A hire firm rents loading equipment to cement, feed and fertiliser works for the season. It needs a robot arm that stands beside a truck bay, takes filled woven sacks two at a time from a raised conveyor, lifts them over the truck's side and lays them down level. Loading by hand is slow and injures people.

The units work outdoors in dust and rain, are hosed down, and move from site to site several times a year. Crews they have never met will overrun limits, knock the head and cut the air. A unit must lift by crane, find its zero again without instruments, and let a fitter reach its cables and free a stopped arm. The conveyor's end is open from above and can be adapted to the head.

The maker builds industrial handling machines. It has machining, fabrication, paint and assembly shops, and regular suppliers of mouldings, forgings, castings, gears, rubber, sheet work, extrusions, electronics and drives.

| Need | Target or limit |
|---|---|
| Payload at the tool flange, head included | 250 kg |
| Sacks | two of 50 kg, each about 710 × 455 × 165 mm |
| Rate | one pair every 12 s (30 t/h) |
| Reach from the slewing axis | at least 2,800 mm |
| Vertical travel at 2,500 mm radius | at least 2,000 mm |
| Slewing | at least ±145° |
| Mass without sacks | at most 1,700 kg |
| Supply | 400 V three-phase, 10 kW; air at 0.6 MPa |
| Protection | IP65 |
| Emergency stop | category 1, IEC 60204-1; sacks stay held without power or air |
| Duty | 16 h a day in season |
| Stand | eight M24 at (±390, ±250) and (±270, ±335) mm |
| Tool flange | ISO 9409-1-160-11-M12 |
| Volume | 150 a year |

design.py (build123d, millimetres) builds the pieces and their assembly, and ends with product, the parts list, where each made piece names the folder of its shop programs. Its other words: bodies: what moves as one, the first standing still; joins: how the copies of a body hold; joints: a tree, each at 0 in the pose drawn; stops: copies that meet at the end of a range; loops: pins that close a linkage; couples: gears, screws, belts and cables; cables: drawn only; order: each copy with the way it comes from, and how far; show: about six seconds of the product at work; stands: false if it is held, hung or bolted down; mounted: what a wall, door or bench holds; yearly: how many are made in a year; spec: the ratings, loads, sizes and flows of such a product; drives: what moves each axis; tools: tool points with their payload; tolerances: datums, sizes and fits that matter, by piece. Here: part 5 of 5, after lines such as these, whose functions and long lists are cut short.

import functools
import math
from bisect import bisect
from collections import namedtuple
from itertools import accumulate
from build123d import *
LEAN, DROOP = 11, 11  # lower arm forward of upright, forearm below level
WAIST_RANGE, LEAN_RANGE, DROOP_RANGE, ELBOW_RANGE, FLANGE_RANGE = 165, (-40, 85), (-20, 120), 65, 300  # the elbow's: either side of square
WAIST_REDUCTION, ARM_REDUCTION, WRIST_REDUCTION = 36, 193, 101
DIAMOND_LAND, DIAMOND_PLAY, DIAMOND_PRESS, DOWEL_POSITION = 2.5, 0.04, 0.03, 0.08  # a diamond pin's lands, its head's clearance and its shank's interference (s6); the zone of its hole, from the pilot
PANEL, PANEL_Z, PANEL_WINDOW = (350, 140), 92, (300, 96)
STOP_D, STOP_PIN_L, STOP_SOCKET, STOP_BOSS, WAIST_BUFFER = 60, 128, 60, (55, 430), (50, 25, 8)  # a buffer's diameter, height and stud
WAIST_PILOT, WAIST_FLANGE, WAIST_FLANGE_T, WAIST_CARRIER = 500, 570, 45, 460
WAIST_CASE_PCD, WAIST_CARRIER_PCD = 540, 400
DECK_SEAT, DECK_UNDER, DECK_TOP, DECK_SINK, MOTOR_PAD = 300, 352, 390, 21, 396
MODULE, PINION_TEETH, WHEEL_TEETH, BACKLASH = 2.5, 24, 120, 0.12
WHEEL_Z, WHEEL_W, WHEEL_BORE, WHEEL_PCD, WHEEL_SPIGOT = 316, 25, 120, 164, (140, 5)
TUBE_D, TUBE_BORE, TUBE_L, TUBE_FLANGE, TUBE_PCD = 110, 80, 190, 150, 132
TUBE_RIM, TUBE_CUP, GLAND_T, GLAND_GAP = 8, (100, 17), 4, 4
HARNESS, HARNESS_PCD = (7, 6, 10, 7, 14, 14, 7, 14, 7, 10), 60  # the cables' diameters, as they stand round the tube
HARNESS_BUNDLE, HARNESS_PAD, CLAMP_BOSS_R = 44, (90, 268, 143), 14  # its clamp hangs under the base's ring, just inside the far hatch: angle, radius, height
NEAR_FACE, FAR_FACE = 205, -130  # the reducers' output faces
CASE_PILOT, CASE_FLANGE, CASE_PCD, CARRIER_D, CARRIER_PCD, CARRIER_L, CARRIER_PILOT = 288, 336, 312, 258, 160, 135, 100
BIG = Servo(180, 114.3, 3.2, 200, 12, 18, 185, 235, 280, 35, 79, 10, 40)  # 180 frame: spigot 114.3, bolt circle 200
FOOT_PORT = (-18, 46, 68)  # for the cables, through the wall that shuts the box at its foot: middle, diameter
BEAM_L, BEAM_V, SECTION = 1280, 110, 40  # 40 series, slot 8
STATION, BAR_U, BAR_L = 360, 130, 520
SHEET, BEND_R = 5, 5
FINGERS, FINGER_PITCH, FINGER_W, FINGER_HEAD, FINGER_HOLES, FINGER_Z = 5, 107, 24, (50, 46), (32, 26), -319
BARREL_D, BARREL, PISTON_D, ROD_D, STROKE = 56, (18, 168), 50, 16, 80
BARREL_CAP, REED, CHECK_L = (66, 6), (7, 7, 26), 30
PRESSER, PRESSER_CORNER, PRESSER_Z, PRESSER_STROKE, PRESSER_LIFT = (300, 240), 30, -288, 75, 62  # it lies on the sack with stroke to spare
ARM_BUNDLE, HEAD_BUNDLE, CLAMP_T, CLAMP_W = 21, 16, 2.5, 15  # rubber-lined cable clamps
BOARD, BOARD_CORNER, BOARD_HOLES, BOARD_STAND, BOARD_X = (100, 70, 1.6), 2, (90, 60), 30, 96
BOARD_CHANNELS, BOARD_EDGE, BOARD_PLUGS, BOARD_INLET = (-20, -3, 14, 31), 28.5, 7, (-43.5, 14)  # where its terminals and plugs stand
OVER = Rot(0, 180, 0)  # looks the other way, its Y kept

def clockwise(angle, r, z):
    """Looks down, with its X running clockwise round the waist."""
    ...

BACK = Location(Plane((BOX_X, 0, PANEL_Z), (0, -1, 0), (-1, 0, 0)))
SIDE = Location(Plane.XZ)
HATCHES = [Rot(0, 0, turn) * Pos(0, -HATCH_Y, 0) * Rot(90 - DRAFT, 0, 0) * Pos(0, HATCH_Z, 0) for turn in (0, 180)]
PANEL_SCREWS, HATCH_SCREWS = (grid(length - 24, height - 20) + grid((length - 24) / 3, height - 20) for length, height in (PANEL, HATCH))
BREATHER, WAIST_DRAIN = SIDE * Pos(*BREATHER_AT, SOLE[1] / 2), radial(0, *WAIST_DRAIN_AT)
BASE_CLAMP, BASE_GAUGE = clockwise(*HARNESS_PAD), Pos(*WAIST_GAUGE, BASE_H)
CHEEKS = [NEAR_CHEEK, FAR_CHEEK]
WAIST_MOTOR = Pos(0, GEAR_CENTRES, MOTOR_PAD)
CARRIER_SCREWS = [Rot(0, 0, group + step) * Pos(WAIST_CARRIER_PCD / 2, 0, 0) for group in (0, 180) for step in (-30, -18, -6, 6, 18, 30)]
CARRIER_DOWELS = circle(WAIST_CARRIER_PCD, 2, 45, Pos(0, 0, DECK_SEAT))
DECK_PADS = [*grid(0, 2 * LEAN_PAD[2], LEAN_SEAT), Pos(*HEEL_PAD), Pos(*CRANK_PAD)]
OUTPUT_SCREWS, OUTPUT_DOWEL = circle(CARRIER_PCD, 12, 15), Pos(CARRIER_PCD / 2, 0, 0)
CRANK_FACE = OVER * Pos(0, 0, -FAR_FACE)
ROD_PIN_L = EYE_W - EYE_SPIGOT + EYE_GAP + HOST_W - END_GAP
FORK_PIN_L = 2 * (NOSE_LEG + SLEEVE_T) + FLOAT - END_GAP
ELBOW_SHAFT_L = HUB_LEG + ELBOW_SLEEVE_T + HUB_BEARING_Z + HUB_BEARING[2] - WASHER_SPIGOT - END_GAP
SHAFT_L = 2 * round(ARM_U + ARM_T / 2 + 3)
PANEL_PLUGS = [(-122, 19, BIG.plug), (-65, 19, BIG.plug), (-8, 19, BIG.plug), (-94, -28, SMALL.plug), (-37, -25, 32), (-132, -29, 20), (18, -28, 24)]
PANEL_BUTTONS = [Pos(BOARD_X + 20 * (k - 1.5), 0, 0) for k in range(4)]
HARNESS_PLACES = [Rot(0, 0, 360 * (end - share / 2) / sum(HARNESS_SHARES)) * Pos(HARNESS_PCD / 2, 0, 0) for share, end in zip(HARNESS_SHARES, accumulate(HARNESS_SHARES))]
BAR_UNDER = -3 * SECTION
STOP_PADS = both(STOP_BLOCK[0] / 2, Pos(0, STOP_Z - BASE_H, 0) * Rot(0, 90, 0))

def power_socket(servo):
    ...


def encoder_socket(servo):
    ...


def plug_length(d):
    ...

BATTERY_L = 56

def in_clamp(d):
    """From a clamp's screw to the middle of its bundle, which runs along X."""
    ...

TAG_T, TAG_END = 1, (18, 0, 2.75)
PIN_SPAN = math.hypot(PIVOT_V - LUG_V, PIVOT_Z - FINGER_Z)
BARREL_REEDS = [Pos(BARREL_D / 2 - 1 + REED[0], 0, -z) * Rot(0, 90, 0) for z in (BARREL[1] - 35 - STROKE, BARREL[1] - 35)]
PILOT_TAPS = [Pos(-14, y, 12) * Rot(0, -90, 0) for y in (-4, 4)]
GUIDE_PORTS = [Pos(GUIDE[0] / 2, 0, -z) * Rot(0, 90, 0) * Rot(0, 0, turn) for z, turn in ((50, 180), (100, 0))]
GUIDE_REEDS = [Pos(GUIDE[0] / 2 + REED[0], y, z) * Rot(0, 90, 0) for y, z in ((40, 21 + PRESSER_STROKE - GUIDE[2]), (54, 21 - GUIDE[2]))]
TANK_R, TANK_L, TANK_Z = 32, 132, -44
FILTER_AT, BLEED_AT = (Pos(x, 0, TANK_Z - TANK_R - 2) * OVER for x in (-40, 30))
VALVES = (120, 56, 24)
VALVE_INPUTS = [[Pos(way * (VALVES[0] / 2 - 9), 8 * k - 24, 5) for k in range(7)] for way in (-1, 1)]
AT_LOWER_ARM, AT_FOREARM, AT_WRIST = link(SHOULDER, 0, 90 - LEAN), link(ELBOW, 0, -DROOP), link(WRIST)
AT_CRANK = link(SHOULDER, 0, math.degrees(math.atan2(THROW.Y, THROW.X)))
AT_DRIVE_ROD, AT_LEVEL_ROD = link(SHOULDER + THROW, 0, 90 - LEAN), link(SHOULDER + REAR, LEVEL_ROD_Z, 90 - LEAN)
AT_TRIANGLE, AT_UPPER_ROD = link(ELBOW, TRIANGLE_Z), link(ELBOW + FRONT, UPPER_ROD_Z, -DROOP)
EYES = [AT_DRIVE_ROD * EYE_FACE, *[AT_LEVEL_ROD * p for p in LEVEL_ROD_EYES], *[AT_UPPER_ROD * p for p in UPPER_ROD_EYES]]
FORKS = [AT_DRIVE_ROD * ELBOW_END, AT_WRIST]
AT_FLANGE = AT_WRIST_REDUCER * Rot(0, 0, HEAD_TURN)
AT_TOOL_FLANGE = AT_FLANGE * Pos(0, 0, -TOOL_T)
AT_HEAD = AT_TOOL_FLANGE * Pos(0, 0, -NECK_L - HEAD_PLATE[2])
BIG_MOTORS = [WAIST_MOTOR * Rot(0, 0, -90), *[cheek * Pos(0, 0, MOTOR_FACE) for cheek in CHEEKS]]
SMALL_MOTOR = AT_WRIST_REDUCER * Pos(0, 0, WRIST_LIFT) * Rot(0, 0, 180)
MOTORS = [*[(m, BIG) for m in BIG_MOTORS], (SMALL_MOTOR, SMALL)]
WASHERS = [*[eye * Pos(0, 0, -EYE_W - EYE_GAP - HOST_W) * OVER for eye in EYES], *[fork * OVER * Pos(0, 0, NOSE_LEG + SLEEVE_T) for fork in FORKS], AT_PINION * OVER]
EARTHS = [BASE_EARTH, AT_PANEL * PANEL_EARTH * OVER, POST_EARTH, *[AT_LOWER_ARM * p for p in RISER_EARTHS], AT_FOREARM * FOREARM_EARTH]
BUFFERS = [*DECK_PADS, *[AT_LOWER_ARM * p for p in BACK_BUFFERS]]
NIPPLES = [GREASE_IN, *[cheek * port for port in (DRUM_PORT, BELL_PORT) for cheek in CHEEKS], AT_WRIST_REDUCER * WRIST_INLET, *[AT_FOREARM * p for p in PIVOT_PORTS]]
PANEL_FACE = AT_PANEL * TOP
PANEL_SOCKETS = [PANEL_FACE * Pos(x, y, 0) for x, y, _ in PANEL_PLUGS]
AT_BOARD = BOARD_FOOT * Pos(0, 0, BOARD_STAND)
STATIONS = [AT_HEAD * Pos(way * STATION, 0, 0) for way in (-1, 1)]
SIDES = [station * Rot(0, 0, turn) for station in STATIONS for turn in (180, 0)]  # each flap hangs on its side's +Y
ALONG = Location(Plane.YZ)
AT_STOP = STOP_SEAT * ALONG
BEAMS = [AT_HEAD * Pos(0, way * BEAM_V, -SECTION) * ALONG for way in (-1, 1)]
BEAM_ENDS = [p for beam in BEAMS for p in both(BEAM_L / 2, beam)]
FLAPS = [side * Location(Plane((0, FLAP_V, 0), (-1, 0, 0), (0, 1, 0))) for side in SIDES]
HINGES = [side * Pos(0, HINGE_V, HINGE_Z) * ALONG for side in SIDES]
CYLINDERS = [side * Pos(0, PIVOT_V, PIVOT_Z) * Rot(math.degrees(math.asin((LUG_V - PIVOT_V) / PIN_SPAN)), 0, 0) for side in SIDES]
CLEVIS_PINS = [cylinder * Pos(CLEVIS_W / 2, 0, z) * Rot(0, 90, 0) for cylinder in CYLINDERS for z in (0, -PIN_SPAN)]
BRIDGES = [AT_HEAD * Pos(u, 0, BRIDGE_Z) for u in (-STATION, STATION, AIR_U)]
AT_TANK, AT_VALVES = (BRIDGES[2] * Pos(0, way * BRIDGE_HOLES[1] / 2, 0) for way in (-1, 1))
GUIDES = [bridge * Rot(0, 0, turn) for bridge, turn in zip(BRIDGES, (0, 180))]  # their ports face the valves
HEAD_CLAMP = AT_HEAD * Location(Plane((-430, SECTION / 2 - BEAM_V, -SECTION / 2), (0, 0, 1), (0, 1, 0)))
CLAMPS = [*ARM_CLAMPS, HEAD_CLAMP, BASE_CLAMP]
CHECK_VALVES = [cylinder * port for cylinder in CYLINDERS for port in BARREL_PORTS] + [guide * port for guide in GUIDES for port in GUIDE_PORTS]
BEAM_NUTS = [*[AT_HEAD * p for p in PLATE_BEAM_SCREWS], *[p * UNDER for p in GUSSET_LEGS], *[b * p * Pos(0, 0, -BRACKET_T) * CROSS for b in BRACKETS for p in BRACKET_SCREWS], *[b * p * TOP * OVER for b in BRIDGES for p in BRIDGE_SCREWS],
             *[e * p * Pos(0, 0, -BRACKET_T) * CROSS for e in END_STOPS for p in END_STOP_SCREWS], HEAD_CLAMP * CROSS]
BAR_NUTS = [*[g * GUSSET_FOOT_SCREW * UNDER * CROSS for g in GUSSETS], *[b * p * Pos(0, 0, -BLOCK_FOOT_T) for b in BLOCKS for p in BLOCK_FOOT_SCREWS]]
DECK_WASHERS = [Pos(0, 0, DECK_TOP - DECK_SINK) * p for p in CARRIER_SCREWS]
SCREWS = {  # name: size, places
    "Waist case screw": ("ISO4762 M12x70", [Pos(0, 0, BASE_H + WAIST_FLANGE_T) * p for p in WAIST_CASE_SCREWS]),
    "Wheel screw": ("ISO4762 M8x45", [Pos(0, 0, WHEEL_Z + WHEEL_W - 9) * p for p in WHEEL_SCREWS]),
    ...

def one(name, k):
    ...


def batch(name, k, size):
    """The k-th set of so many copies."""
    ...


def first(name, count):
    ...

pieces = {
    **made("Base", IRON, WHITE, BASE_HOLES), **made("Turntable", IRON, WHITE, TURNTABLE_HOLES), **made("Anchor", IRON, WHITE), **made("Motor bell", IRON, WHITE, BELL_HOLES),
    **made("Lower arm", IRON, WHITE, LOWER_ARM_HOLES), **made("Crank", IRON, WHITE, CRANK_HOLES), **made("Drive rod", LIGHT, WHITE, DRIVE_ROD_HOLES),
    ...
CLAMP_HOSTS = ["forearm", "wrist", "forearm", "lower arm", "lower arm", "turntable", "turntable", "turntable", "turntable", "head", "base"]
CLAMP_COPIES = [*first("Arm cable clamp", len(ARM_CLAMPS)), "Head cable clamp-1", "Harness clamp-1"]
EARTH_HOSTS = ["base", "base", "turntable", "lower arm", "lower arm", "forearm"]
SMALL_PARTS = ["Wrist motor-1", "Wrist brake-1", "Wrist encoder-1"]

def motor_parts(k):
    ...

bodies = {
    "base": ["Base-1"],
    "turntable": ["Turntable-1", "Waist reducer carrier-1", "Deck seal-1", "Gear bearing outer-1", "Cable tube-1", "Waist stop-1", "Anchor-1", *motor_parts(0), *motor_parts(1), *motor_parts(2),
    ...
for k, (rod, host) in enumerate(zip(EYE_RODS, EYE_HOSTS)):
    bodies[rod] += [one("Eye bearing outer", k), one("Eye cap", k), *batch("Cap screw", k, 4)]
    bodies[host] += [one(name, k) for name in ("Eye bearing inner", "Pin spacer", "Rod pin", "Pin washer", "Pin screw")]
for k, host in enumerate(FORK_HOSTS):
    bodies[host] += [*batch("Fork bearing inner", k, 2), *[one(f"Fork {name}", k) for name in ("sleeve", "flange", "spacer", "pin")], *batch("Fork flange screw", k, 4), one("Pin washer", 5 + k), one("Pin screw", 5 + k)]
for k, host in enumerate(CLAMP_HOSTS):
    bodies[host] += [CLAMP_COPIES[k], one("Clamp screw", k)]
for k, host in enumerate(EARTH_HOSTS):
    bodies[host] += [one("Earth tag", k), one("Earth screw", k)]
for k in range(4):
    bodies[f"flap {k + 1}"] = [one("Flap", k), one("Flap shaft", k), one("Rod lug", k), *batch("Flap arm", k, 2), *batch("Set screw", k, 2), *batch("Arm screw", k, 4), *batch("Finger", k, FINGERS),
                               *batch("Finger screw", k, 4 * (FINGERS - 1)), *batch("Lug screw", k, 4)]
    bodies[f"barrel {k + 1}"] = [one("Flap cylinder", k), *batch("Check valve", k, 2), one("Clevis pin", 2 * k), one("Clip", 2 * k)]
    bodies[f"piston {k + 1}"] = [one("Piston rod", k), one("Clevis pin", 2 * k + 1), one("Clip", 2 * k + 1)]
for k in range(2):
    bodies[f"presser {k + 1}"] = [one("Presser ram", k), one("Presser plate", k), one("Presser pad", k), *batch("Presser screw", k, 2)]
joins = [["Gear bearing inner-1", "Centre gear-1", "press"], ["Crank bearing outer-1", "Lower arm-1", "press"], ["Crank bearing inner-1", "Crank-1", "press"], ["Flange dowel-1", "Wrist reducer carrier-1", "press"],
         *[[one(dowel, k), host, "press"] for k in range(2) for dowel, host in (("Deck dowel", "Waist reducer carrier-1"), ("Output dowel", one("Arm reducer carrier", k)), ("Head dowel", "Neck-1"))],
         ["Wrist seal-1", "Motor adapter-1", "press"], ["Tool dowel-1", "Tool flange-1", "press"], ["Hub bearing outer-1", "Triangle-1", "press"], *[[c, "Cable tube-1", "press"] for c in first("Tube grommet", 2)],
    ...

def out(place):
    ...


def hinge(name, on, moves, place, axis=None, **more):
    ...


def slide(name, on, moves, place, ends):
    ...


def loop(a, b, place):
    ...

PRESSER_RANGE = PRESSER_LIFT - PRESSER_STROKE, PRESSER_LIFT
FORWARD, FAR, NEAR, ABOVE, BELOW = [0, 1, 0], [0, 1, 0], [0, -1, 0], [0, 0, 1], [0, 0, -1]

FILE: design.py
joints = [
    hinge("waist", "base", "turntable", Pos(0, 0, DECK_SEAT), range=[-WAIST_RANGE, WAIST_RANGE]),
    hinge("centre gear", "turntable", "centre gear", Pos(0, 0, WHEEL_Z)), hinge("waist rotor", "turntable", "waist rotor", WAIST_MOTOR),
    # The controller holds lean, droop and the angle between the arms each within its range, and the head clear of the turntable; so how far each arm axis can travel
    # depends on where the other stands. The buffers lie just beyond, and keep the upper rod 12 degrees and the other two 17 and more from their dead centres.
    hinge("shoulder", "turntable", "lower arm", AT_LOWER_ARM, FORWARD, range=[a - LEAN for a in LEAN_RANGE], after={"elbow": DROOP_RANGE[0] - LEAN_RANGE[0]}),
    hinge("crank", "turntable", "crank", AT_CRANK, FORWARD, range=[a - DROOP for a in DROOP_RANGE], after={"shoulder": DROOP_RANGE[1] - ELBOW_RANGE - LEAN}),
    hinge("shoulder rotor", "turntable", "shoulder rotor", BIG_MOTORS[1], FORWARD), hinge("crank rotor", "turntable", "crank rotor", BIG_MOTORS[2], FORWARD),
    hinge("elbow", "lower arm", "forearm", AT_FOREARM, FORWARD, range=[-ELBOW_RANGE, ELBOW_RANGE], after={"shoulder": sum(DROOP_RANGE) / 2 - DROOP}), hinge("crank pin", "crank", "drive rod", AT_DRIVE_ROD, FORWARD),
    hinge("triangle", "lower arm", "triangle", AT_TRIANGLE, FORWARD), hinge("anchor pin", "turntable", "level rod", AT_LEVEL_ROD, FORWARD),
    hinge("wrist pivot", "forearm", "wrist", AT_WRIST, FORWARD), hinge("triangle pin", "triangle", "upper rod", AT_UPPER_ROD, FORWARD),
    hinge("flange", "wrist", "head", AT_FLANGE, range=[-FLANGE_RANGE, FLANGE_RANGE]), hinge("wrist rotor", "wrist", "wrist rotor", SMALL_MOTOR),
    *[j for k in range(4) for j in (hinge(f"flap {k + 1}", "head", f"flap {k + 1}", HINGES[k]), hinge(f"barrel {k + 1}", "head", f"barrel {k + 1}", CYLINDERS[k] * ALONG),
                                    slide(f"fingers {k + 1}", f"barrel {k + 1}", f"piston {k + 1}", CYLINDERS[k], (0, STROKE)))],
    *[slide(f"presser {k + 1}", "head", f"presser {k + 1}", BRIDGES[k], PRESSER_RANGE) for k in range(2)],
]
loops = [loop("drive rod", "forearm", FORKS[0]), loop("level rod", "triangle", EYES[2]), loop("upper rod", "wrist", EYES[4]),
         *[loop(f"piston {k + 1}", f"flap {k + 1}", CYLINDERS[k] * Pos(0, 0, -PIN_SPAN) * ALONG) for k in range(4)]]
stops = [*[{"joint": f"fingers {k + 1}", "at": end, "between": [one("Piston rod", k), one("Flap cylinder", k)]} for k in range(4) for end in (0, STROKE)],
         *[{"joint": f"presser {k + 1}", "at": end, "between": [one("Presser ram", k), one("Presser cylinder", k)]} for k in range(2) for end in PRESSER_RANGE]]
couples = [
    {"follows": "centre gear", "drive": "waist", "ratio": WAIST_REDUCTION, "between": ["Waist reducer sun-1", "Waist reducer carrier-1"], "unit": True},
    {"follows": "waist rotor", "drive": "centre gear", "ratio": -WHEEL_TEETH / PINION_TEETH, "between": ["Waist pinion-1", "Centre gear-1"]},
    *[{"follows": f"{joint} rotor", "drive": joint, "ratio": ARM_REDUCTION, "between": [one("Arm reducer sun", k), one("Arm reducer carrier", k)], "unit": True} for k, joint in enumerate(("shoulder", "crank"))],
    {"follows": "wrist rotor", "drive": "flange", "ratio": WRIST_REDUCTION, "between": ["Wrist reducer sun-1", "Wrist reducer carrier-1"], "unit": True},
]
# The reducers limit the torque: 35 N m x 180 or 193 and 11.5 N m x 101, at 80%, are no less than their ratings. The flaps' cylinders work at 0.6 MPa, the pressers at 0.5.
# The third motor stands on the turntable and works the elbow by crank and rod, so it takes the forearm's share of the moment about the shoulder: 250 kg, head included, ask 4150 N m of it,
# and of the shoulder's its rating at 75 degrees of lean and 5570 N m at 85, which is 29 N m at the motor (4860 with this head and its sacks).
# Both can stand anywhere in their ranges, and have 2.5 times their rating to start and stop.
drives = [
    {"joint": "waist", "by": ["Motor-1", "Rotor-1"], "rated": 4900, "peak": 12250, "speed": 100, "brake": True},
    {"joint": "shoulder", "by": ["Motor-2", "Rotor-2"], "rated": 5390, "peak": 13475, "speed": 90, "brake": True},
    {"joint": "elbow", "by": ["Motor-3", "Rotor-3"], "with": "shoulder", "rated": 5390, "peak": 13475, "speed": 90, "brake": True},
    {"joint": "flange", "by": ["Wrist motor-1", "Wrist rotor-1"], "rated": 784, "peak": 1960, "speed": 190, "brake": True},
    *[{"joint": f"fingers {k + 1}", "by": [one("Flap cylinder", k), one("Piston rod", k)], "rated": 1050, "peak": 1170, "speed": 250} for k in range(4)],
    *[{"joint": f"presser {k + 1}", "by": [one("Presser cylinder", k), one("Presser ram", k)], "rated": 820, "peak": 980, "speed": 250} for k in range(2)],
]


def put(copies, way=None, travel=0):
    way = out(way) if isinstance(way, Location) else way
    return {"put": [copies] if isinstance(copies, str) else list(copies), **({"from": way, "travel": travel} if way else {})}


def screw_in(name, k=0, size=None):
    standard, places = SCREWS[name]
    size = size or len(places)
    return put(batch(name, k, size), places[k * size], int(standard.split("x")[1]) + 5)


def group(name, steps, way, travel):
    return [{"group": name, "steps": steps}, put(f"@{name}", way, travel)]


def rings(name, k, place, travel):
    return put([one(f"{name} bearing outer", k), one(f"{name} bearing inner", k)], place, travel)


def eye_steps(k):
    return [rings("Eye", k, EYES[k], 50), put(one("Pin spacer", k), EYES[k] * OVER, 10)]


def pin_steps(k):
    return [put(one("Rod pin", k), EYES[k], ROD_PIN_L + 5), put(one("Pin washer", k), WASHERS[k], 10), screw_in("Pin screw", k, 1), put(one("Eye cap", k), EYES[k], 12), screw_in("Cap screw", k, 4)]


def cone_steps(name, k, travel):
    """The far bearing and the spacer, then the near bearing: they are set and packed with grease on the bench, on a dummy pin that the real one pushes out."""
    near, far = 2 * k, 2 * k + 1
    return [rings(name, far, FAR, 40), put(one(f"{name} seal", far), FAR, 12), put(one(f"{name} spacer", k), NEAR, travel),
            rings(name, near, NEAR, 40), put(one(f"{name} seal", near), NEAR, 12)]


def fork_steps(k):
    return [put(one("Fork flange", k), FAR, 65), screw_in("Fork flange screw", k, 4), put(one("Fork sleeve", k), NEAR, 66), put(one("Fork pin", k), NEAR, FORK_PIN_L + 5),
            put(one("Pin washer", 5 + k), FAR, 10), screw_in("Pin screw", 5 + k, 1)]


def nuts_in(places, start, profile):
    """Slot nuts slide in from the profile's end."""
    mine = [k for k, p in enumerate(places) if math.hypot(*tuple((profile.inverse() * p).position)[:2]) < SECTION + 1]
    return put([one("Slot nut", start + k) for k in mine], profile, BEAM_L)


def clamp_steps(*which):
    return [step for k in which for step in (put(CLAMP_COPIES[k], CLAMPS[k], 10), screw_in("Clamp screw", k, 1))]


def earth_steps(*which):
    return [step for k in which for step in (put(one("Earth tag", k), EARTHS[k], 10), screw_in("Earth screw", k, 1))]


def nipple_steps(*which):
    return [put(one("Grease nipple", k), NIPPLES[k], 12) for k in which]


def beam_steps(k):
    return [put(one("Beam", k)), nuts_in(BEAM_NUTS, 0, BEAMS[k]), *[put(one("End cap", i), BEAM_ENDS[i], 15) for i in (2 * k, 2 * k + 1)], *(clamp_steps(9) if k == 0 else [])]


def bar_steps(k):
    station, side = divmod(k, 2)
    return [put(one("Cross bar", k)), nuts_in(BAR_NUTS, len(BEAM_NUTS), STATIONS[station] * Pos((2 * side - 1) * BAR_U, 0, BAR_UNDER + SECTION / 2) * SIDE)]


def side_steps(k):
    """Hinge blocks, whose screws are tightened once the shaft has lined them up, and arms; then the flap with its fingers, and its cylinder."""
    ends = (HINGES[k], HINGES[k] * OVER)
    flap = [put(one("Flap", k)), put(batch("Finger", k, FINGERS), [-v for v in out(SIDES[k])], 120), screw_in("Finger screw", k, 4 * (FINGERS - 1)), put(one("Rod lug", k), FLAPS[k], 10), screw_in("Lug screw", k, 4)]
    cylinder = [put([one("Flap cylinder", k), one("Piston rod", k)]), put(batch("Check valve", k, 2), CHECK_VALVES[2 * k], 12)]
    return [put(batch("Hinge block", k, 2), BELOW, 20), screw_in("Block screw", k, 4), *[put(one("Bush", 2 * k + i), ends[i], 25) for i in (0, 1)],
            put(one("Flap shaft", k), ends[(k // 2 + k + 1) % 2], SHAFT_L), *[put(one("Flap arm", 2 * k + i), ends[i], 30) for i in (0, 1)], screw_in("Set screw", k, 2)], [
            *group(f"flap {k + 1}", flap, FLAPS[k], 260), screw_in("Arm screw", k, 4), *group(f"cylinder {k + 1}", cylinder, FLAPS[k], 60),
            put(batch("Clevis pin", k, 2), CLEVIS_PINS[2 * k], 30), put(batch("Clip", k, 2), out(CLEVIS_PINS[2 * k] * Rot(0, -90, 0)), 15)]


def bridge_steps(k):
    units = [put("Air tank-1", BELOW, 10), put("Valve island-1", BELOW, 10)] if k == 2 else [put([one("Presser cylinder", k), one("Presser ram", k)], BELOW, 10), put(batch("Check valve", 4 + k, 2), GUIDES[k] * GUIDE_PORTS[0], 12)]
    last = [put(["Regulator-1", "Bleed valve-1"], BELOW, 15)] if k == 2 else [put(one("Presser plate", k), BELOW, 10), screw_in("Presser screw", k, 2), put(one("Presser pad", k), BELOW, 10)]
    return [*group(f"bridge {k + 1}", [put(one("Bridge", k)), *units, screw_in("Unit screw", k, 4)], BELOW, 300), screw_in("Bridge screw", k, 2), *last]


head_steps = [
    put("Head plate-1"),
    *[s for k in range(2) for s in group(f"beam {k + 1}", beam_steps(k), BELOW, 20)], screw_in("Beam screw"),
    *[s for k in range(4) for s in (put([*batch("Gusset", k, 2), one("Cylinder bracket", k)], FLAPS[k], 20), screw_in("Gusset screw", k, 4), screw_in("Bracket screw", k, 2))],
    *[s for k in range(4) for s in group(f"bar {k + 1}", bar_steps(k), BELOW, 20)], screw_in("Bar screw"),
    *[s for k in range(4) for s in side_steps(k)[0]], *bridge_steps(0), *bridge_steps(1),
    put(first("End stop", 2), BELOW, 20), screw_in("End stop screw"),
]
ON_PANEL = [("Power socket", 3), ("Wrist socket", 1), ("Signal socket", 1), ("Air coupling", 1), ("Battery holder", 1)]
panel_steps = [put("Connector panel-1"), put([c for name, n in ON_PANEL for c in first(name, n)], BACK, 60), put([c for name, n in ON_PANEL for c in first(f"{name} nut", n)], BACK * OVER, 60),
               put(first("Brake button", 4), BACK, 25), *earth_steps(1), put(first("Standoff", 4), BACK * OVER, 10), put("Brake board-1", BACK * OVER, 10), screw_in("Board screw")]
THROUGH_WINDOW = [[0, -10, 0], list(AT_LOWER_ARM.y_axis.direction * 9), [0, -240, 0]]  # the way of the clamp inside the lower arm
order = [
    put("Base-1"), *clamp_steps(10), put("Floor seal-1", BELOW, 15), put("Floor cover-1", BELOW, 15), screw_in("Cover screw"), put("Breather-1", BREATHER, 15),  # then it is set on its sole for good
    put("Stop block-1", ABOVE, 20), screw_in("Stop block screw"), *[put(one("Waist buffer", k), AT_STOP * p, 15) for k, p in enumerate(STOP_PADS)],
    put(["Waist reducer case-1", "Waist reducer carrier-1", "Waist reducer sun-1"], ABOVE, 120), screw_in("Waist case screw"), screw_in("Grease plug", 5, 1),
    put(["Deck seal-1", *first("Screw seal", len(CARRIER_SCREWS))], ABOVE, 10),
    put("Centre gear-1", ABOVE, 20), screw_in("Wheel screw"), rings("Gear", 0, ABOVE, 25), put(first("Deck dowel", 2), ABOVE, 30),  # the dowels guide the turntable before it meets the bearing
    *group("turntable", [put("Turntable-1"), put("Waist stop-1", BELOW, STOP_SOCKET + 5), screw_in("Stop screw"), *[put(one("Arm buffer", k), pad, 20) for k, pad in enumerate(DECK_PADS)],
                         put("Droop buffer-1", BELOW, 10), screw_in("Buffer screw"), *nipple_steps(0, 1, 2), screw_in("Grease plug", 4, 1), *clamp_steps(5, 6, 7, 8), *earth_steps(2)], ABOVE, 120),
    put(first("Deck washer", len(DECK_WASHERS)), ABOVE, 25), screw_in("Deck screw"),
    # The flanges of the cable tube and of the waist's motor, and the three large reducers' pilots, are laid in sealant
    put("Cable tube-1", ABOVE, TUBE_L + 10), *[put(c, ABOVE, 25) for c in first("Tube grommet", 2)], put(first("Gland plate", 2), ABOVE, 10), screw_in("Tube screw"),
    *group("waist motor", [put([*motor_parts(0), "Rotor-1"]), screw_in("Encoder screw", 0, 2), put("Waist pinion-1", BELOW, 85), put("Pin washer-8", BELOW, 10), screw_in("Pin screw", 7, 1)], ABOVE, 100), screw_in("Motor screw", 0, 4),
    *group("lower arm", [put("Lower arm-1"), *clamp_steps(3), {"put": [CLAMP_COPIES[4]], "path": THROUGH_WINDOW}, screw_in("Clamp screw", 4, 1), *earth_steps(3, 4),
                         put(batch("Arm buffer", 2, 2), BUFFERS[4], 20), screw_in("Blanking screw"),
                         {"put": ["Crank-1"], "path": [[0, -52, 0], list(AT_CRANK.x_axis.direction * 450)]}, rings("Crank", 0, FAR, 35)], ABOVE, 460),
    *[s for k, cheek in enumerate(CHEEKS) for s in (
        *group(f"reducer {k + 1}", [put([one("Arm reducer case", k), one("Arm reducer carrier", k)]), put([one("Output seal", k), one("Output dowel", k)], cheek * OVER, 15)], cheek, 180), screw_in("Output screw", k, 12), put(one("Bell seal", k), cheek, 35),
        *group(f"bell {k + 1}", [put(one("Motor bell", k)), put(one("Input seal", k), cheek, 35), screw_in("Grease plug", k, 2), *nipple_steps(3 + k)], cheek, 60), screw_in("Bell screw", k, 16),
        *group(f"arm motor {k + 1}", [put([*motor_parts(k + 1), one("Rotor", k + 1)]), screw_in("Encoder screw", k + 1, 2), put(one("Arm reducer sun", k), cheek * OVER, 85), screw_in("Gear screw", k, 1)], cheek, 180), screw_in("Motor screw", k + 1, 4))],
    *group("forearm", [put("Forearm-1"), *clamp_steps(0, 2), *earth_steps(5), *nipple_steps(6, 7, 8), *cone_steps("Elbow", 0, 140), *cone_steps("Fork", 0, 100), *cone_steps("Fork", 1, 100)], ABOVE, 250),
    put("Elbow sleeve-1", FAR, 70), screw_in("Elbow sleeve screw"), put("Elbow collar-1", NEAR, 70), put("Elbow shaft-1", FAR, ELBOW_SHAFT_L + 5),
    *group("triangle", [put("Triangle-1"), rings("Hub", 0, NEAR, 55)], NEAR, 60), put("Elbow washer-1", NEAR, 15), screw_in("Elbow screw"), put("Hub cap-1", NEAR, 15), screw_in("Hub cap screw"),
    *group("drive rod", [put("Drive rod-1"), *eye_steps(0)], list(AT_DRIVE_ROD.y_axis.direction), 160), *pin_steps(0), *fork_steps(0),
    put("Anchor-1", NEAR, 60), put(first("Anchor dowel", 2), NEAR, 80), screw_in("Anchor screw"),
    *group("level rod", [put("Level rod-1"), *eye_steps(1), *eye_steps(2)], NEAR, 20), *pin_steps(1), *pin_steps(2),
    *group("wrist", [put("Wrist-1"), *clamp_steps(1), *group("adapter", [put("Motor adapter-1"), put("Wrist seal-1", ABOVE, 20), put("Adapter seal-1", BELOW, 15)], BELOW, 40),
                     put(["Wrist reducer case-1", "Wrist reducer carrier-1"], BELOW, 30), screw_in("Wrist case screw"), *nipple_steps(5), screw_in("Grease plug", 6, 1),
                     *group("wrist motor", [put([*SMALL_PARTS, "Wrist rotor-1"]), put("Motor seal-1", BELOW, 60), put("Wrist reducer sun-1", BELOW, 60), screw_in("Wrist gear screw")], ABOVE, 480), screw_in("Wrist motor screw"),
                     put("Flange dowel-1", BELOW, 15), put("Tool flange-1", BELOW, 15), screw_in("Flange screw"), put("Tool dowel-1", BELOW, 25),
                     put("Neck-1", BELOW, 20), screw_in("Neck screw"), put(first("Head dowel", 2), BELOW, 20)], [1, 0, 0], 200), *fork_steps(1),
    *group("upper rod", [put("Upper rod-1"), *eye_steps(3), *eye_steps(4)], ABOVE, 120), *pin_steps(3), *pin_steps(4),
    *[put([one("Power plug", k) if servo is BIG else "Wrist plug-1", one("Encoder plug", k)], motor * power_socket(servo), 15) for k, (motor, servo) in enumerate(MOTORS)],
    *earth_steps(0), put("Panel gasket-1", BACK, 10), put(first("Panel spacer", len(PANEL_SCREWS)), BACK, 10), *group("panel", panel_steps, BACK, 70), screw_in("Panel screw"),
    *[s for k, hatch in enumerate(HATCHES) for s in (
        put(one("Hatch gasket", k), hatch, 10), put(batch("Panel spacer", k + 1, len(HATCH_SCREWS)), hatch, 10), put(one("Hatch cover", k), hatch, 10), screw_in("Hatch screw", k, len(HATCH_SCREWS)))],
    *group("head", head_steps, BELOW, 30), screw_in("Head screw"), *bridge_steps(2),
    put(first("Sack", 2), BELOW, 200), *[s for k in range(4) for s in side_steps(k)[1]],
]


def route(d, finish, *stages):
    """A cable through points (body, frame, x, y, z); at each it heads midway between its ways from the last and to the next, unless a direction in that frame follows."""
    points = [(frame * Pos(*rest[:3])).position for _, frame, *rest in stages]
    through = []
    for k, (body, frame, *rest) in enumerate(stages):
        before, after = points[k] - points[max(k - 1, 0)], points[min(k + 1, len(points) - 1)] - points[k]
        way = (frame * Pos(*rest[3])).position - frame.position if len(rest) > 3 else sum((v.normalized() for v in (before, after) if v.length), Vector())
        through.append([body, [round(v, 1) for v in points[k]], [round(v, 3) for v in way.normalized()]])
    return {"d": d, "finish": finish, "through": through}


HERE, RISING, FALLING, ONWARD, BACKWARD = Pos(), (0, 0, 1), (0, 0, -1), (1, 0, 0), (-1, 0, 0)
SOCKET_BACK = -SHEET - 16
SERVICE_LOOP = [(-345, 15, -50), (-292, -78, -50), (-215, -114, 0), (-134, -28, 90), (-135, 140, 65)]  # place and heading, level with the panel
SLACK_TURN = [(45, 235, 95), (0, 225, 65), (-60, 200, 50), (-125, 165, 50)]  # angle, radius, height


def from_panel(socket, k):
    """From a socket's back, in a loop that lets the panel be drawn 300 out, to the base's clamp; then in a free turn round the base and up the tube to the k-th hole
    of the gland: 1.3 m to take the waist's twist, 130 degrees a metre."""
    x, y, _ = HARNESS_PLACES[k].position
    share = (HARNESS_BUNDLE - HARNESS[k]) / HARNESS_PCD
    a, b = -y * share, x * share
    return [("base", PANEL_SOCKETS[socket], 0, 0, SOCKET_BACK, FALLING), *[("base", Pos(u, v, 0) * clockwise(heading + 90, 0, PANEL_Z + 12), 0, a, b) for u, v, heading in SERVICE_LOOP],
            ("base", BASE_CLAMP * in_clamp(HARNESS_BUNDLE), 0, a, b, ONWARD),
            *[("base", clockwise(*at), 0, a, b) for at in SLACK_TURN], ("base", HERE, -95, -25 - a, 72 - b), ("base", HERE, x, y, 195, RISING), ("turntable", HERE, x, y, MOTOR_PAD + TUBE_RIM + GLAND_T, RISING)]


def to_plug(body, k, socket):
    motor, servo = MOTORS[k]
    return [(body, motor * socket(servo), 0, 0, plug_length(servo.plug if socket is power_socket else 17), FALLING)]


def on_deck(*points):
    return [("turntable", HERE, *p) for p in points]


def held(k, a, b, way):
    """In the k-th clamp, off the middle of its bundle."""
    return CLAMP_HOSTS[k], CLAMPS[k] * in_clamp(ARM_BUNDLE), 0, a, b, way


def up_the_arm(k):
    """Four cables in a braided sleeve, from clamp to clamp: through the shoulder's axis and the port in the lower arm's foot, in a wave above its upper clamp
    (125 of slack, for the elbow's 110), into the forearm's port, out of its far side, and across the wrist's pivot."""
    a, b = ((5.3, 0), (0, 6.9), (0, -7.2), (-5.3, 0))[k]
    return [held(5, -a, b, ONWARD), *on_deck((172 - a / 2, b - 21, 478 + a), (235 - a, b - 50, 535 + a / 2)),
            *[("lower arm", AT_LOWER_ARM, x + a * u, y + a * v, 55 - b) for x, y, u, v in ((0, 0, -0.5, 0.9), (80, 92, -0.3, 1))], held(3, -b, -a, ONWARD),
            ("lower arm", AT_LOWER_ARM, 168 + a / 2, FOOT_PORT[0] + a, FOOT_PORT[1] - b, (1, -0.5, 0)), ("lower arm", AT_LOWER_ARM, 340, a - 38, -20 - b), held(4, -a, -b, BACKWARD),
            *[("lower arm", AT_LOWER_ARM, x, y + a, z - b) for x, y, z in ((630, -20, 70), (800, -28, -60), (990, -47, 0))],
            ("forearm", AT_FOREARM, 125 - a, -10, -b), ("forearm", AT_FOREARM, 105 - a, 110, -b), held(2, -b, -a, ONWARD),
            *[("forearm", AT_FOREARM, x, y + a, z - b) for x, y, z in ((450, 150, -5), (840, 95, -5), (1015, 70, 8))], ("forearm", AT_FOREARM, 1087 - b, 59 + a, -50, (0.4, -0.05, -1)),
            ("forearm", AT_FOREARM, 1150, 55 + a, -100 - b, ONWARD), held(0, a, b, BACKWARD), ("wrist", AT_WRIST, 0, a, -150 - b), held(1, a, b, BACKWARD)]


def round_the_neck(k):
    """From the wrist round the neck, and in a loop to the head's clamp: 500 of slack, for the 290 that the flange winds up."""
    a = 3 - 8 * k
    return [("wrist", AT_WRIST, 215, -80 + 8 * k, -150), ("wrist", AT_WRIST, 305 + 8 * k, -210, -150),
            *[("head", AT_HEAD, x, y, z + a) for x, y, z in ((15, 105, 90), (-55, 70, 100), (-100, 0, 127), (-200, -70, 222), (-350, -90, 192), (-405, -80, 85))],
            ("head", HEAD_CLAMP * in_clamp(HEAD_BUNDLE), 0, 0, -a, BACKWARD), ("head", AT_HEAD, -360, -68 - a, -67, (1, 0.25, 0))]


def to_board(socket, x, y):
    """A pair from the back of a power socket, where its cable is broken out, to a terminal."""
    u, v, _ = PANEL_PLUGS[socket]
    return route(4, SIGNAL, ("base", PANEL_SOCKETS[socket], 8, y / 5, SOCKET_BACK, FALLING), ("base", AT_BOARD, (x + BOARD_X - u) / 2, (y + v) / 2, 55 - x / 3 - u / 6),
                 ("base", AT_BOARD, x, y, BOARD[2] + 10, FALLING))


def earth_wire(start, k, *stages):
    return route(5, "#b5c21e plastic", start, *stages, (EARTH_HOSTS[k], EARTHS[k], *TAG_END, BACKWARD))


def from_tag(k):
    return EARTH_HOSTS[k], EARTHS[k], *TAG_END, ONWARD


def button_lead(button, x, pole):
    """One of a button's two wires, round the board's upper edge to its plug."""
    u, x = BOARD_X - button.position.X + pole, x + pole
    return route(2, "#c8203c plastic" if pole < 0 else SIGNAL, ("base", PANEL_FACE * button, -pole, 0, -14, FALLING), ("base", AT_BOARD, u, 20, -9, (0, 1, 0)), ("base", AT_BOARD, (u + x) / 2, 46, 14, RISING),
                 ("base", AT_BOARD, x, 26, 34, (0, -1, 0)), ("base", AT_BOARD, x, BOARD_PLUGS, BOARD[2] + 6, FALLING))


def flap_hose(k, port):
    side = SIDES[k]
    valve = (AT_VALVES, 19 * (k - 1.5), 16 * port - 8, -VALVES[2] - 30, FALLING)
    inner = 1 if (side.inverse() * AT_VALVES).position.X > 0 else -1
    return route(6, HOSE, ("head", *valve), ("head", side, inner * 165, 60 + 8 * port, -175), ("head", side, inner * 60 if inner < 0 else 0, 100 + 8 * port, -150 + 10 * port),
                 ("head", side, -80 - 8 * port, 225, -115 - 8 * port), ("head", side, -122, 282, -81 - 80 * port), (f"barrel {k + 1}", CHECK_VALVES[2 * k + port], 0, 0, CHECK_L, FALLING))


def pilot_hose(k, tap):
    """From one check valve's inlet to the other's pilot port."""
    body = f"barrel {k + 1}" if k < len(CYLINDERS) else "head"
    return route(4, HOSE, (body, CHECK_VALVES[2 * k] * PILOT_TAPS[tap], 0, 0, 0, RISING), (body, CHECK_VALVES[2 * k + 1] * PILOT_TAPS[1 - tap], 0, 0, 0, FALLING))


def presser_hose(k, port):
    valve = GUIDES[k] * GUIDE_PORTS[port]
    return route(6, HOSE, ("head", AT_VALVES, (2 * k - 1) * 47.5, 16 * port - 8, -VALVES[2] - 30, FALLING), ("head", STATIONS[k], (1 - 2 * k) * 190, 20 + 14 * port, -178 - 10 * port),
                 ("head", valve, 0, 0, CHECK_L, FALLING))


def to_input(station, k):
    """Along the channel between the beams, and down into an input of the valve island."""
    socket = AT_VALVES * VALVE_INPUTS[station][k]
    return [("head", socket, (2 * station - 1) * 55, 0, 42), ("head", socket, 0, 0, 0, FALLING)]


def flap_lead(k, end):
    """From a reed switch, in a loop over the cylinder's pivot and the beam."""
    barrel, reed, x = f"barrel {k + 1}", CYLINDERS[k] * BARREL_REEDS[end], 52 + 6 * end
    return route(3, SIGNAL, (barrel, reed, 0, 0, 0, RISING), (barrel, reed, -28, 0, 20 + 6 * end, BACKWARD), *[("head", SIDES[k], x, y, z) for y, z in ((265, 35), (195, 75), (115, 45), (62, -15))],
                 *to_input(k // 2, 1 + 4 * (k % 2) + end))

def presser_lead(k, end):
    reed = GUIDES[k] * GUIDE_REEDS[end]
    return route(3, SIGNAL, ("head", reed, 0, 0, 0, RISING), ("head", GUIDES[k], 70 + 6 * end, 40 + 14 * end, 8 - 14 * end, RISING), *to_input(k, 3 + end))


# Supply, all from the cabinet, which is left out. Its two-channel stop circuit, with the fence's door switch, has the drives brake the arm to rest while the head keeps its grip,
# then opens the brakes' and the valves' 24 V by relay, and takes the torque off 0.2 s later (stop category 1). In a power cut the brakes close in 0.05 s, and the head sinks 10 mm.
#   Earth: a core in each motor's cable, which bonds turntable and wrist; wires (6 mm2, d 5) from a power socket to base and panel, and across shoulder and elbow, each to a screw of its own on bare metal.
#   400 V three-phase from four servo drives, each by its own socket: waist, shoulder and crank 21 A rated, 52 A peak (4 x 4 mm2 + brake pair, d 14; M40, 70 A);
#     flange 8 A rated, 21 A peak (4 x 1.5 mm2 + brake pair, d 10; M23, 30 A).
#   24 V 4 A for the brakes, a pair in each motor's socket, through the brake board, whose four buttons, fed by the wrist's socket only in service mode, release them by hand (pairs, d 4; wires, d 2).
#   5 V 0.2 A for each encoder, with its data pair and the winding's thermal protector (shielded, d 7), to its drive's encoder input. Signal socket. The battery in the panel keeps their counts (pair, d 4).
#   24 V 1 A and field bus for the valve island (d 6), which reads the cylinders' twelve reed switches and the pressure switch (d 3). Signal socket.
#   Air, 0.6 MPa: coupling, hose (d 10), regulator, tank with check valve and bleed valve, valve island, two hoses to each cylinder. Without 24 V the valves vent all hoses:
#     the cylinders keep their air, so flaps and pressers hold the sacks until their check valves' buttons are pressed.
POWER, SIGNAL, HOSE = "black rubber", "#202028 rubber", "#d8404e plastic"
EARTH_PIN = "base", PANEL_SOCKETS[2], 0, -14, SOCKET_BACK, FALLING
cables = [
    route(14, POWER, *from_panel(0, 4), *on_deck((-68, 62, 468, (-1, 0.9, 0))), held(8, -3.5, 0, ONWARD), *on_deck((-272, 195, 510)), *to_plug("turntable", 0, power_socket)),
    route(7, SIGNAL, *from_panel(4, 3), *on_deck((-70, 62, 482)), held(8, 7, 0, ONWARD), *on_deck((-290, 180, 540)), *to_plug("turntable", 0, encoder_socket)),
    route(14, POWER, *from_panel(1, 7), *on_deck((5, -115, 480), (5, -270, 480), (45, -365, 480)), held(6, -3.5, 0, ONWARD), *on_deck((250, -480, 480)), *to_plug("turntable", 1, power_socket)),
    route(7, SIGNAL, *from_panel(4, 8), *on_deck((22, -115, 490), (22, -270, 490), (55, -362, 490)), held(6, 7, 0, ONWARD), *on_deck((240, -560, 500)), *to_plug("turntable", 1, encoder_socket)),
    route(14, POWER, *from_panel(2, 5), *on_deck((-100, 15, 480), (-170, 170, 450), (-90, 310, 460)), held(7, -3.5, 0, BACKWARD), *on_deck((250, 405, 480)), *to_plug("turntable", 2, power_socket)),
    route(7, SIGNAL, *from_panel(4, 6), *on_deck((-110, -5, 455), (-185, 170, 465), (-95, 322, 475)), held(7, 7, 0, BACKWARD), *on_deck((240, 485, 500)), *to_plug("turntable", 2, encoder_socket)),
    route(10, POWER, *from_panel(3, 9), *up_the_arm(0), ("wrist", AT_WRIST, 190, -30, -160), ("wrist", AT_WRIST, 245, 35, -195), *to_plug("wrist", 3, power_socket)),
    route(7, SIGNAL, *from_panel(4, 0), *up_the_arm(1), ("wrist", AT_WRIST, 180, -25, -172), ("wrist", AT_WRIST, 228, 85, -175), *to_plug("wrist", 3, encoder_socket)),
    route(6, SIGNAL, *from_panel(4, 1), *up_the_arm(2), *round_the_neck(1), ("head", AT_HEAD, -190, 40, -60), ("head", AT_VALVES, -VALVES[0] / 2, 0, -12, ONWARD)),
    route(10, "#2a3a78 plastic", *from_panel(5, 2), *up_the_arm(3), *round_the_neck(0), ("head", AT_HEAD, -235, -45, -60, ONWARD), ("head", AT_HEAD, -182, -45, -120, FALLING),
          ("head", AT_TANK * FILTER_AT, 24, 0, 20, BACKWARD)),
    earth_wire(EARTH_PIN, 0, *[("base", BACK, *p) for p in ((10, -30, -100), (55, -48, -235), (135, -48, -200))]), earth_wire(EARTH_PIN, 1, ("base", BACK, 12, 4, -42), ("base", BACK, 52, -14, -20)),
    earth_wire(from_tag(2), 3, *on_deck((165, -27, 505), (225, -66, 560)),
               *[("lower arm", AT_LOWER_ARM, x, y, z) for x, y, z in ((0, -14, 66), (160, -36, 46), (300, -56, -5), (385, -35, -72))]),
    earth_wire(from_tag(4), 5, *[("lower arm", AT_LOWER_ARM, x, y, z) for x, y, z in ((650, 0, 60), (800, -46, -55), (990, -62, -15))], ("forearm", AT_FOREARM, 110, -10, -18), ("forearm", AT_FOREARM, 82, 140, -22)),
    route(4, SIGNAL, ("base", PANEL_SOCKETS[6], 0, 0, -BATTERY_L, FALLING), ("base", BACK, -8, -30, -72), ("base", PANEL_SOCKETS[4], 8, -6, SOCKET_BACK, RISING)),
    route(8, HOSE, ("head", AT_TANK, TANK_L / 2, 0, TANK_Z, ONWARD), ("head", AT_TANK, TANK_L / 2 + 45, 45, -28), ("head", AT_VALVES, VALVES[0] / 2, 0, -12, BACKWARD)),
    to_board(3, BOARD_INLET[0], BOARD_INLET[1] - 2.5), *[to_board(k, x + 2, way * BOARD_EDGE) for k, x in enumerate(BOARD_CHANNELS) for way in (1, -1)],
    *[button_lead(button, x - 1.25, pole) for button, x in zip(PANEL_BUTTONS[::-1], BOARD_CHANNELS) for pole in (-1.25, 1.25)],
    *[lead(k, end) for lead, count in ((flap_hose, 4), (pilot_hose, 6), (flap_lead, 4), (presser_hose, 2), (presser_lead, 2)) for k in range(count) for end in (0, 1)],
    route(3, SIGNAL, ("head", AT_TANK * FILTER_AT, 0, 24, 20, (0, 1, 0)), ("head", AT_HEAD, -150, -2, -160), ("head", AT_HEAD, -180, 8, -90), ("head", AT_HEAD, -155, 18, -48), to_input(0, 0)[1]),
]


def dowelled(face, pilot, dowels):
    """A face that is bolted to a reducer's output: the jig for its pins' holes sits on that face and in its pilot."""
    return {"datums": [list(face.position), list(pilot.position)], "features": [{"at": list((p * Pos(0, 0, -5)).position), "size": "H7", "position": DOWEL_POSITION} for p in dowels]}


tolerances = {"Turntable": dowelled(Pos(0, -WAIST_CARRIER_PCD / 2, DECK_SEAT), Pos(0, -WAIST_CARRIER / 2, DECK_SEAT - 2), [p * OVER for p in CARRIER_DOWELS]),
              **{name: dowelled(hub * Pos(0, CARRIER_PCD / 2, 0), hub * Pos(0, CARRIER_PILOT / 2, -4), [hub * OUTPUT_DOWEL]) for name, hub in (("Lower arm", Pos(0, 0, NEAR_FACE)), ("Crank", CRANK_FACE))},
              "together": [["Turntable", "Anchor"]]}  # the reamer goes through both once more before the anchor's dowels are driven in


def grip(fingers):
    return {**{f"fingers {k + 1}": fingers for k in range(4)}, **{f"presser {k + 1}": fingers * PRESSER_LIFT / STROKE for k in range(2)}}


product = {
    "name": "Truck-loading palletizing robot with a two-sack finger head",
    "yearly": 150,
    "pieces": pieces, "bodies": bodies, "joins": joins, "joints": joints, "loops": loops, "stops": stops, "couples": couples, "drives": drives, "cables": cables, "order": order, "tolerances": tolerances,
    "tools": [{"on": "Tool flange-1", "at": list(AT_TOOL_FLANGE.position), "payload_kg": 250}],
    "show": [{"move": {"waist": -70, "shoulder": -15, "elbow": 5, "flange": 80}, "seconds": 1.5}, {"move": {"waist": 45, "shoulder": 10, "elbow": -15, "flange": -35}, "seconds": 1.8},
             {"move": {"shoulder": 42, "elbow": -18}, "seconds": 1.2}, {"move": grip(STROKE), "seconds": 0.6}, {"move": grip(0), "seconds": 0.5},
             {"move": {"waist": 0, "shoulder": 0, "elbow": 0, "flange": 0}, "seconds": 1.4}],
    "stands": False, "mounted": ["Base-1"],
    "spec": {"grams": 1397000, "volts": 400, "watts": 10000, "ip": 65, "mates": [["Tool flange-1", "PCD 160"]]},
}
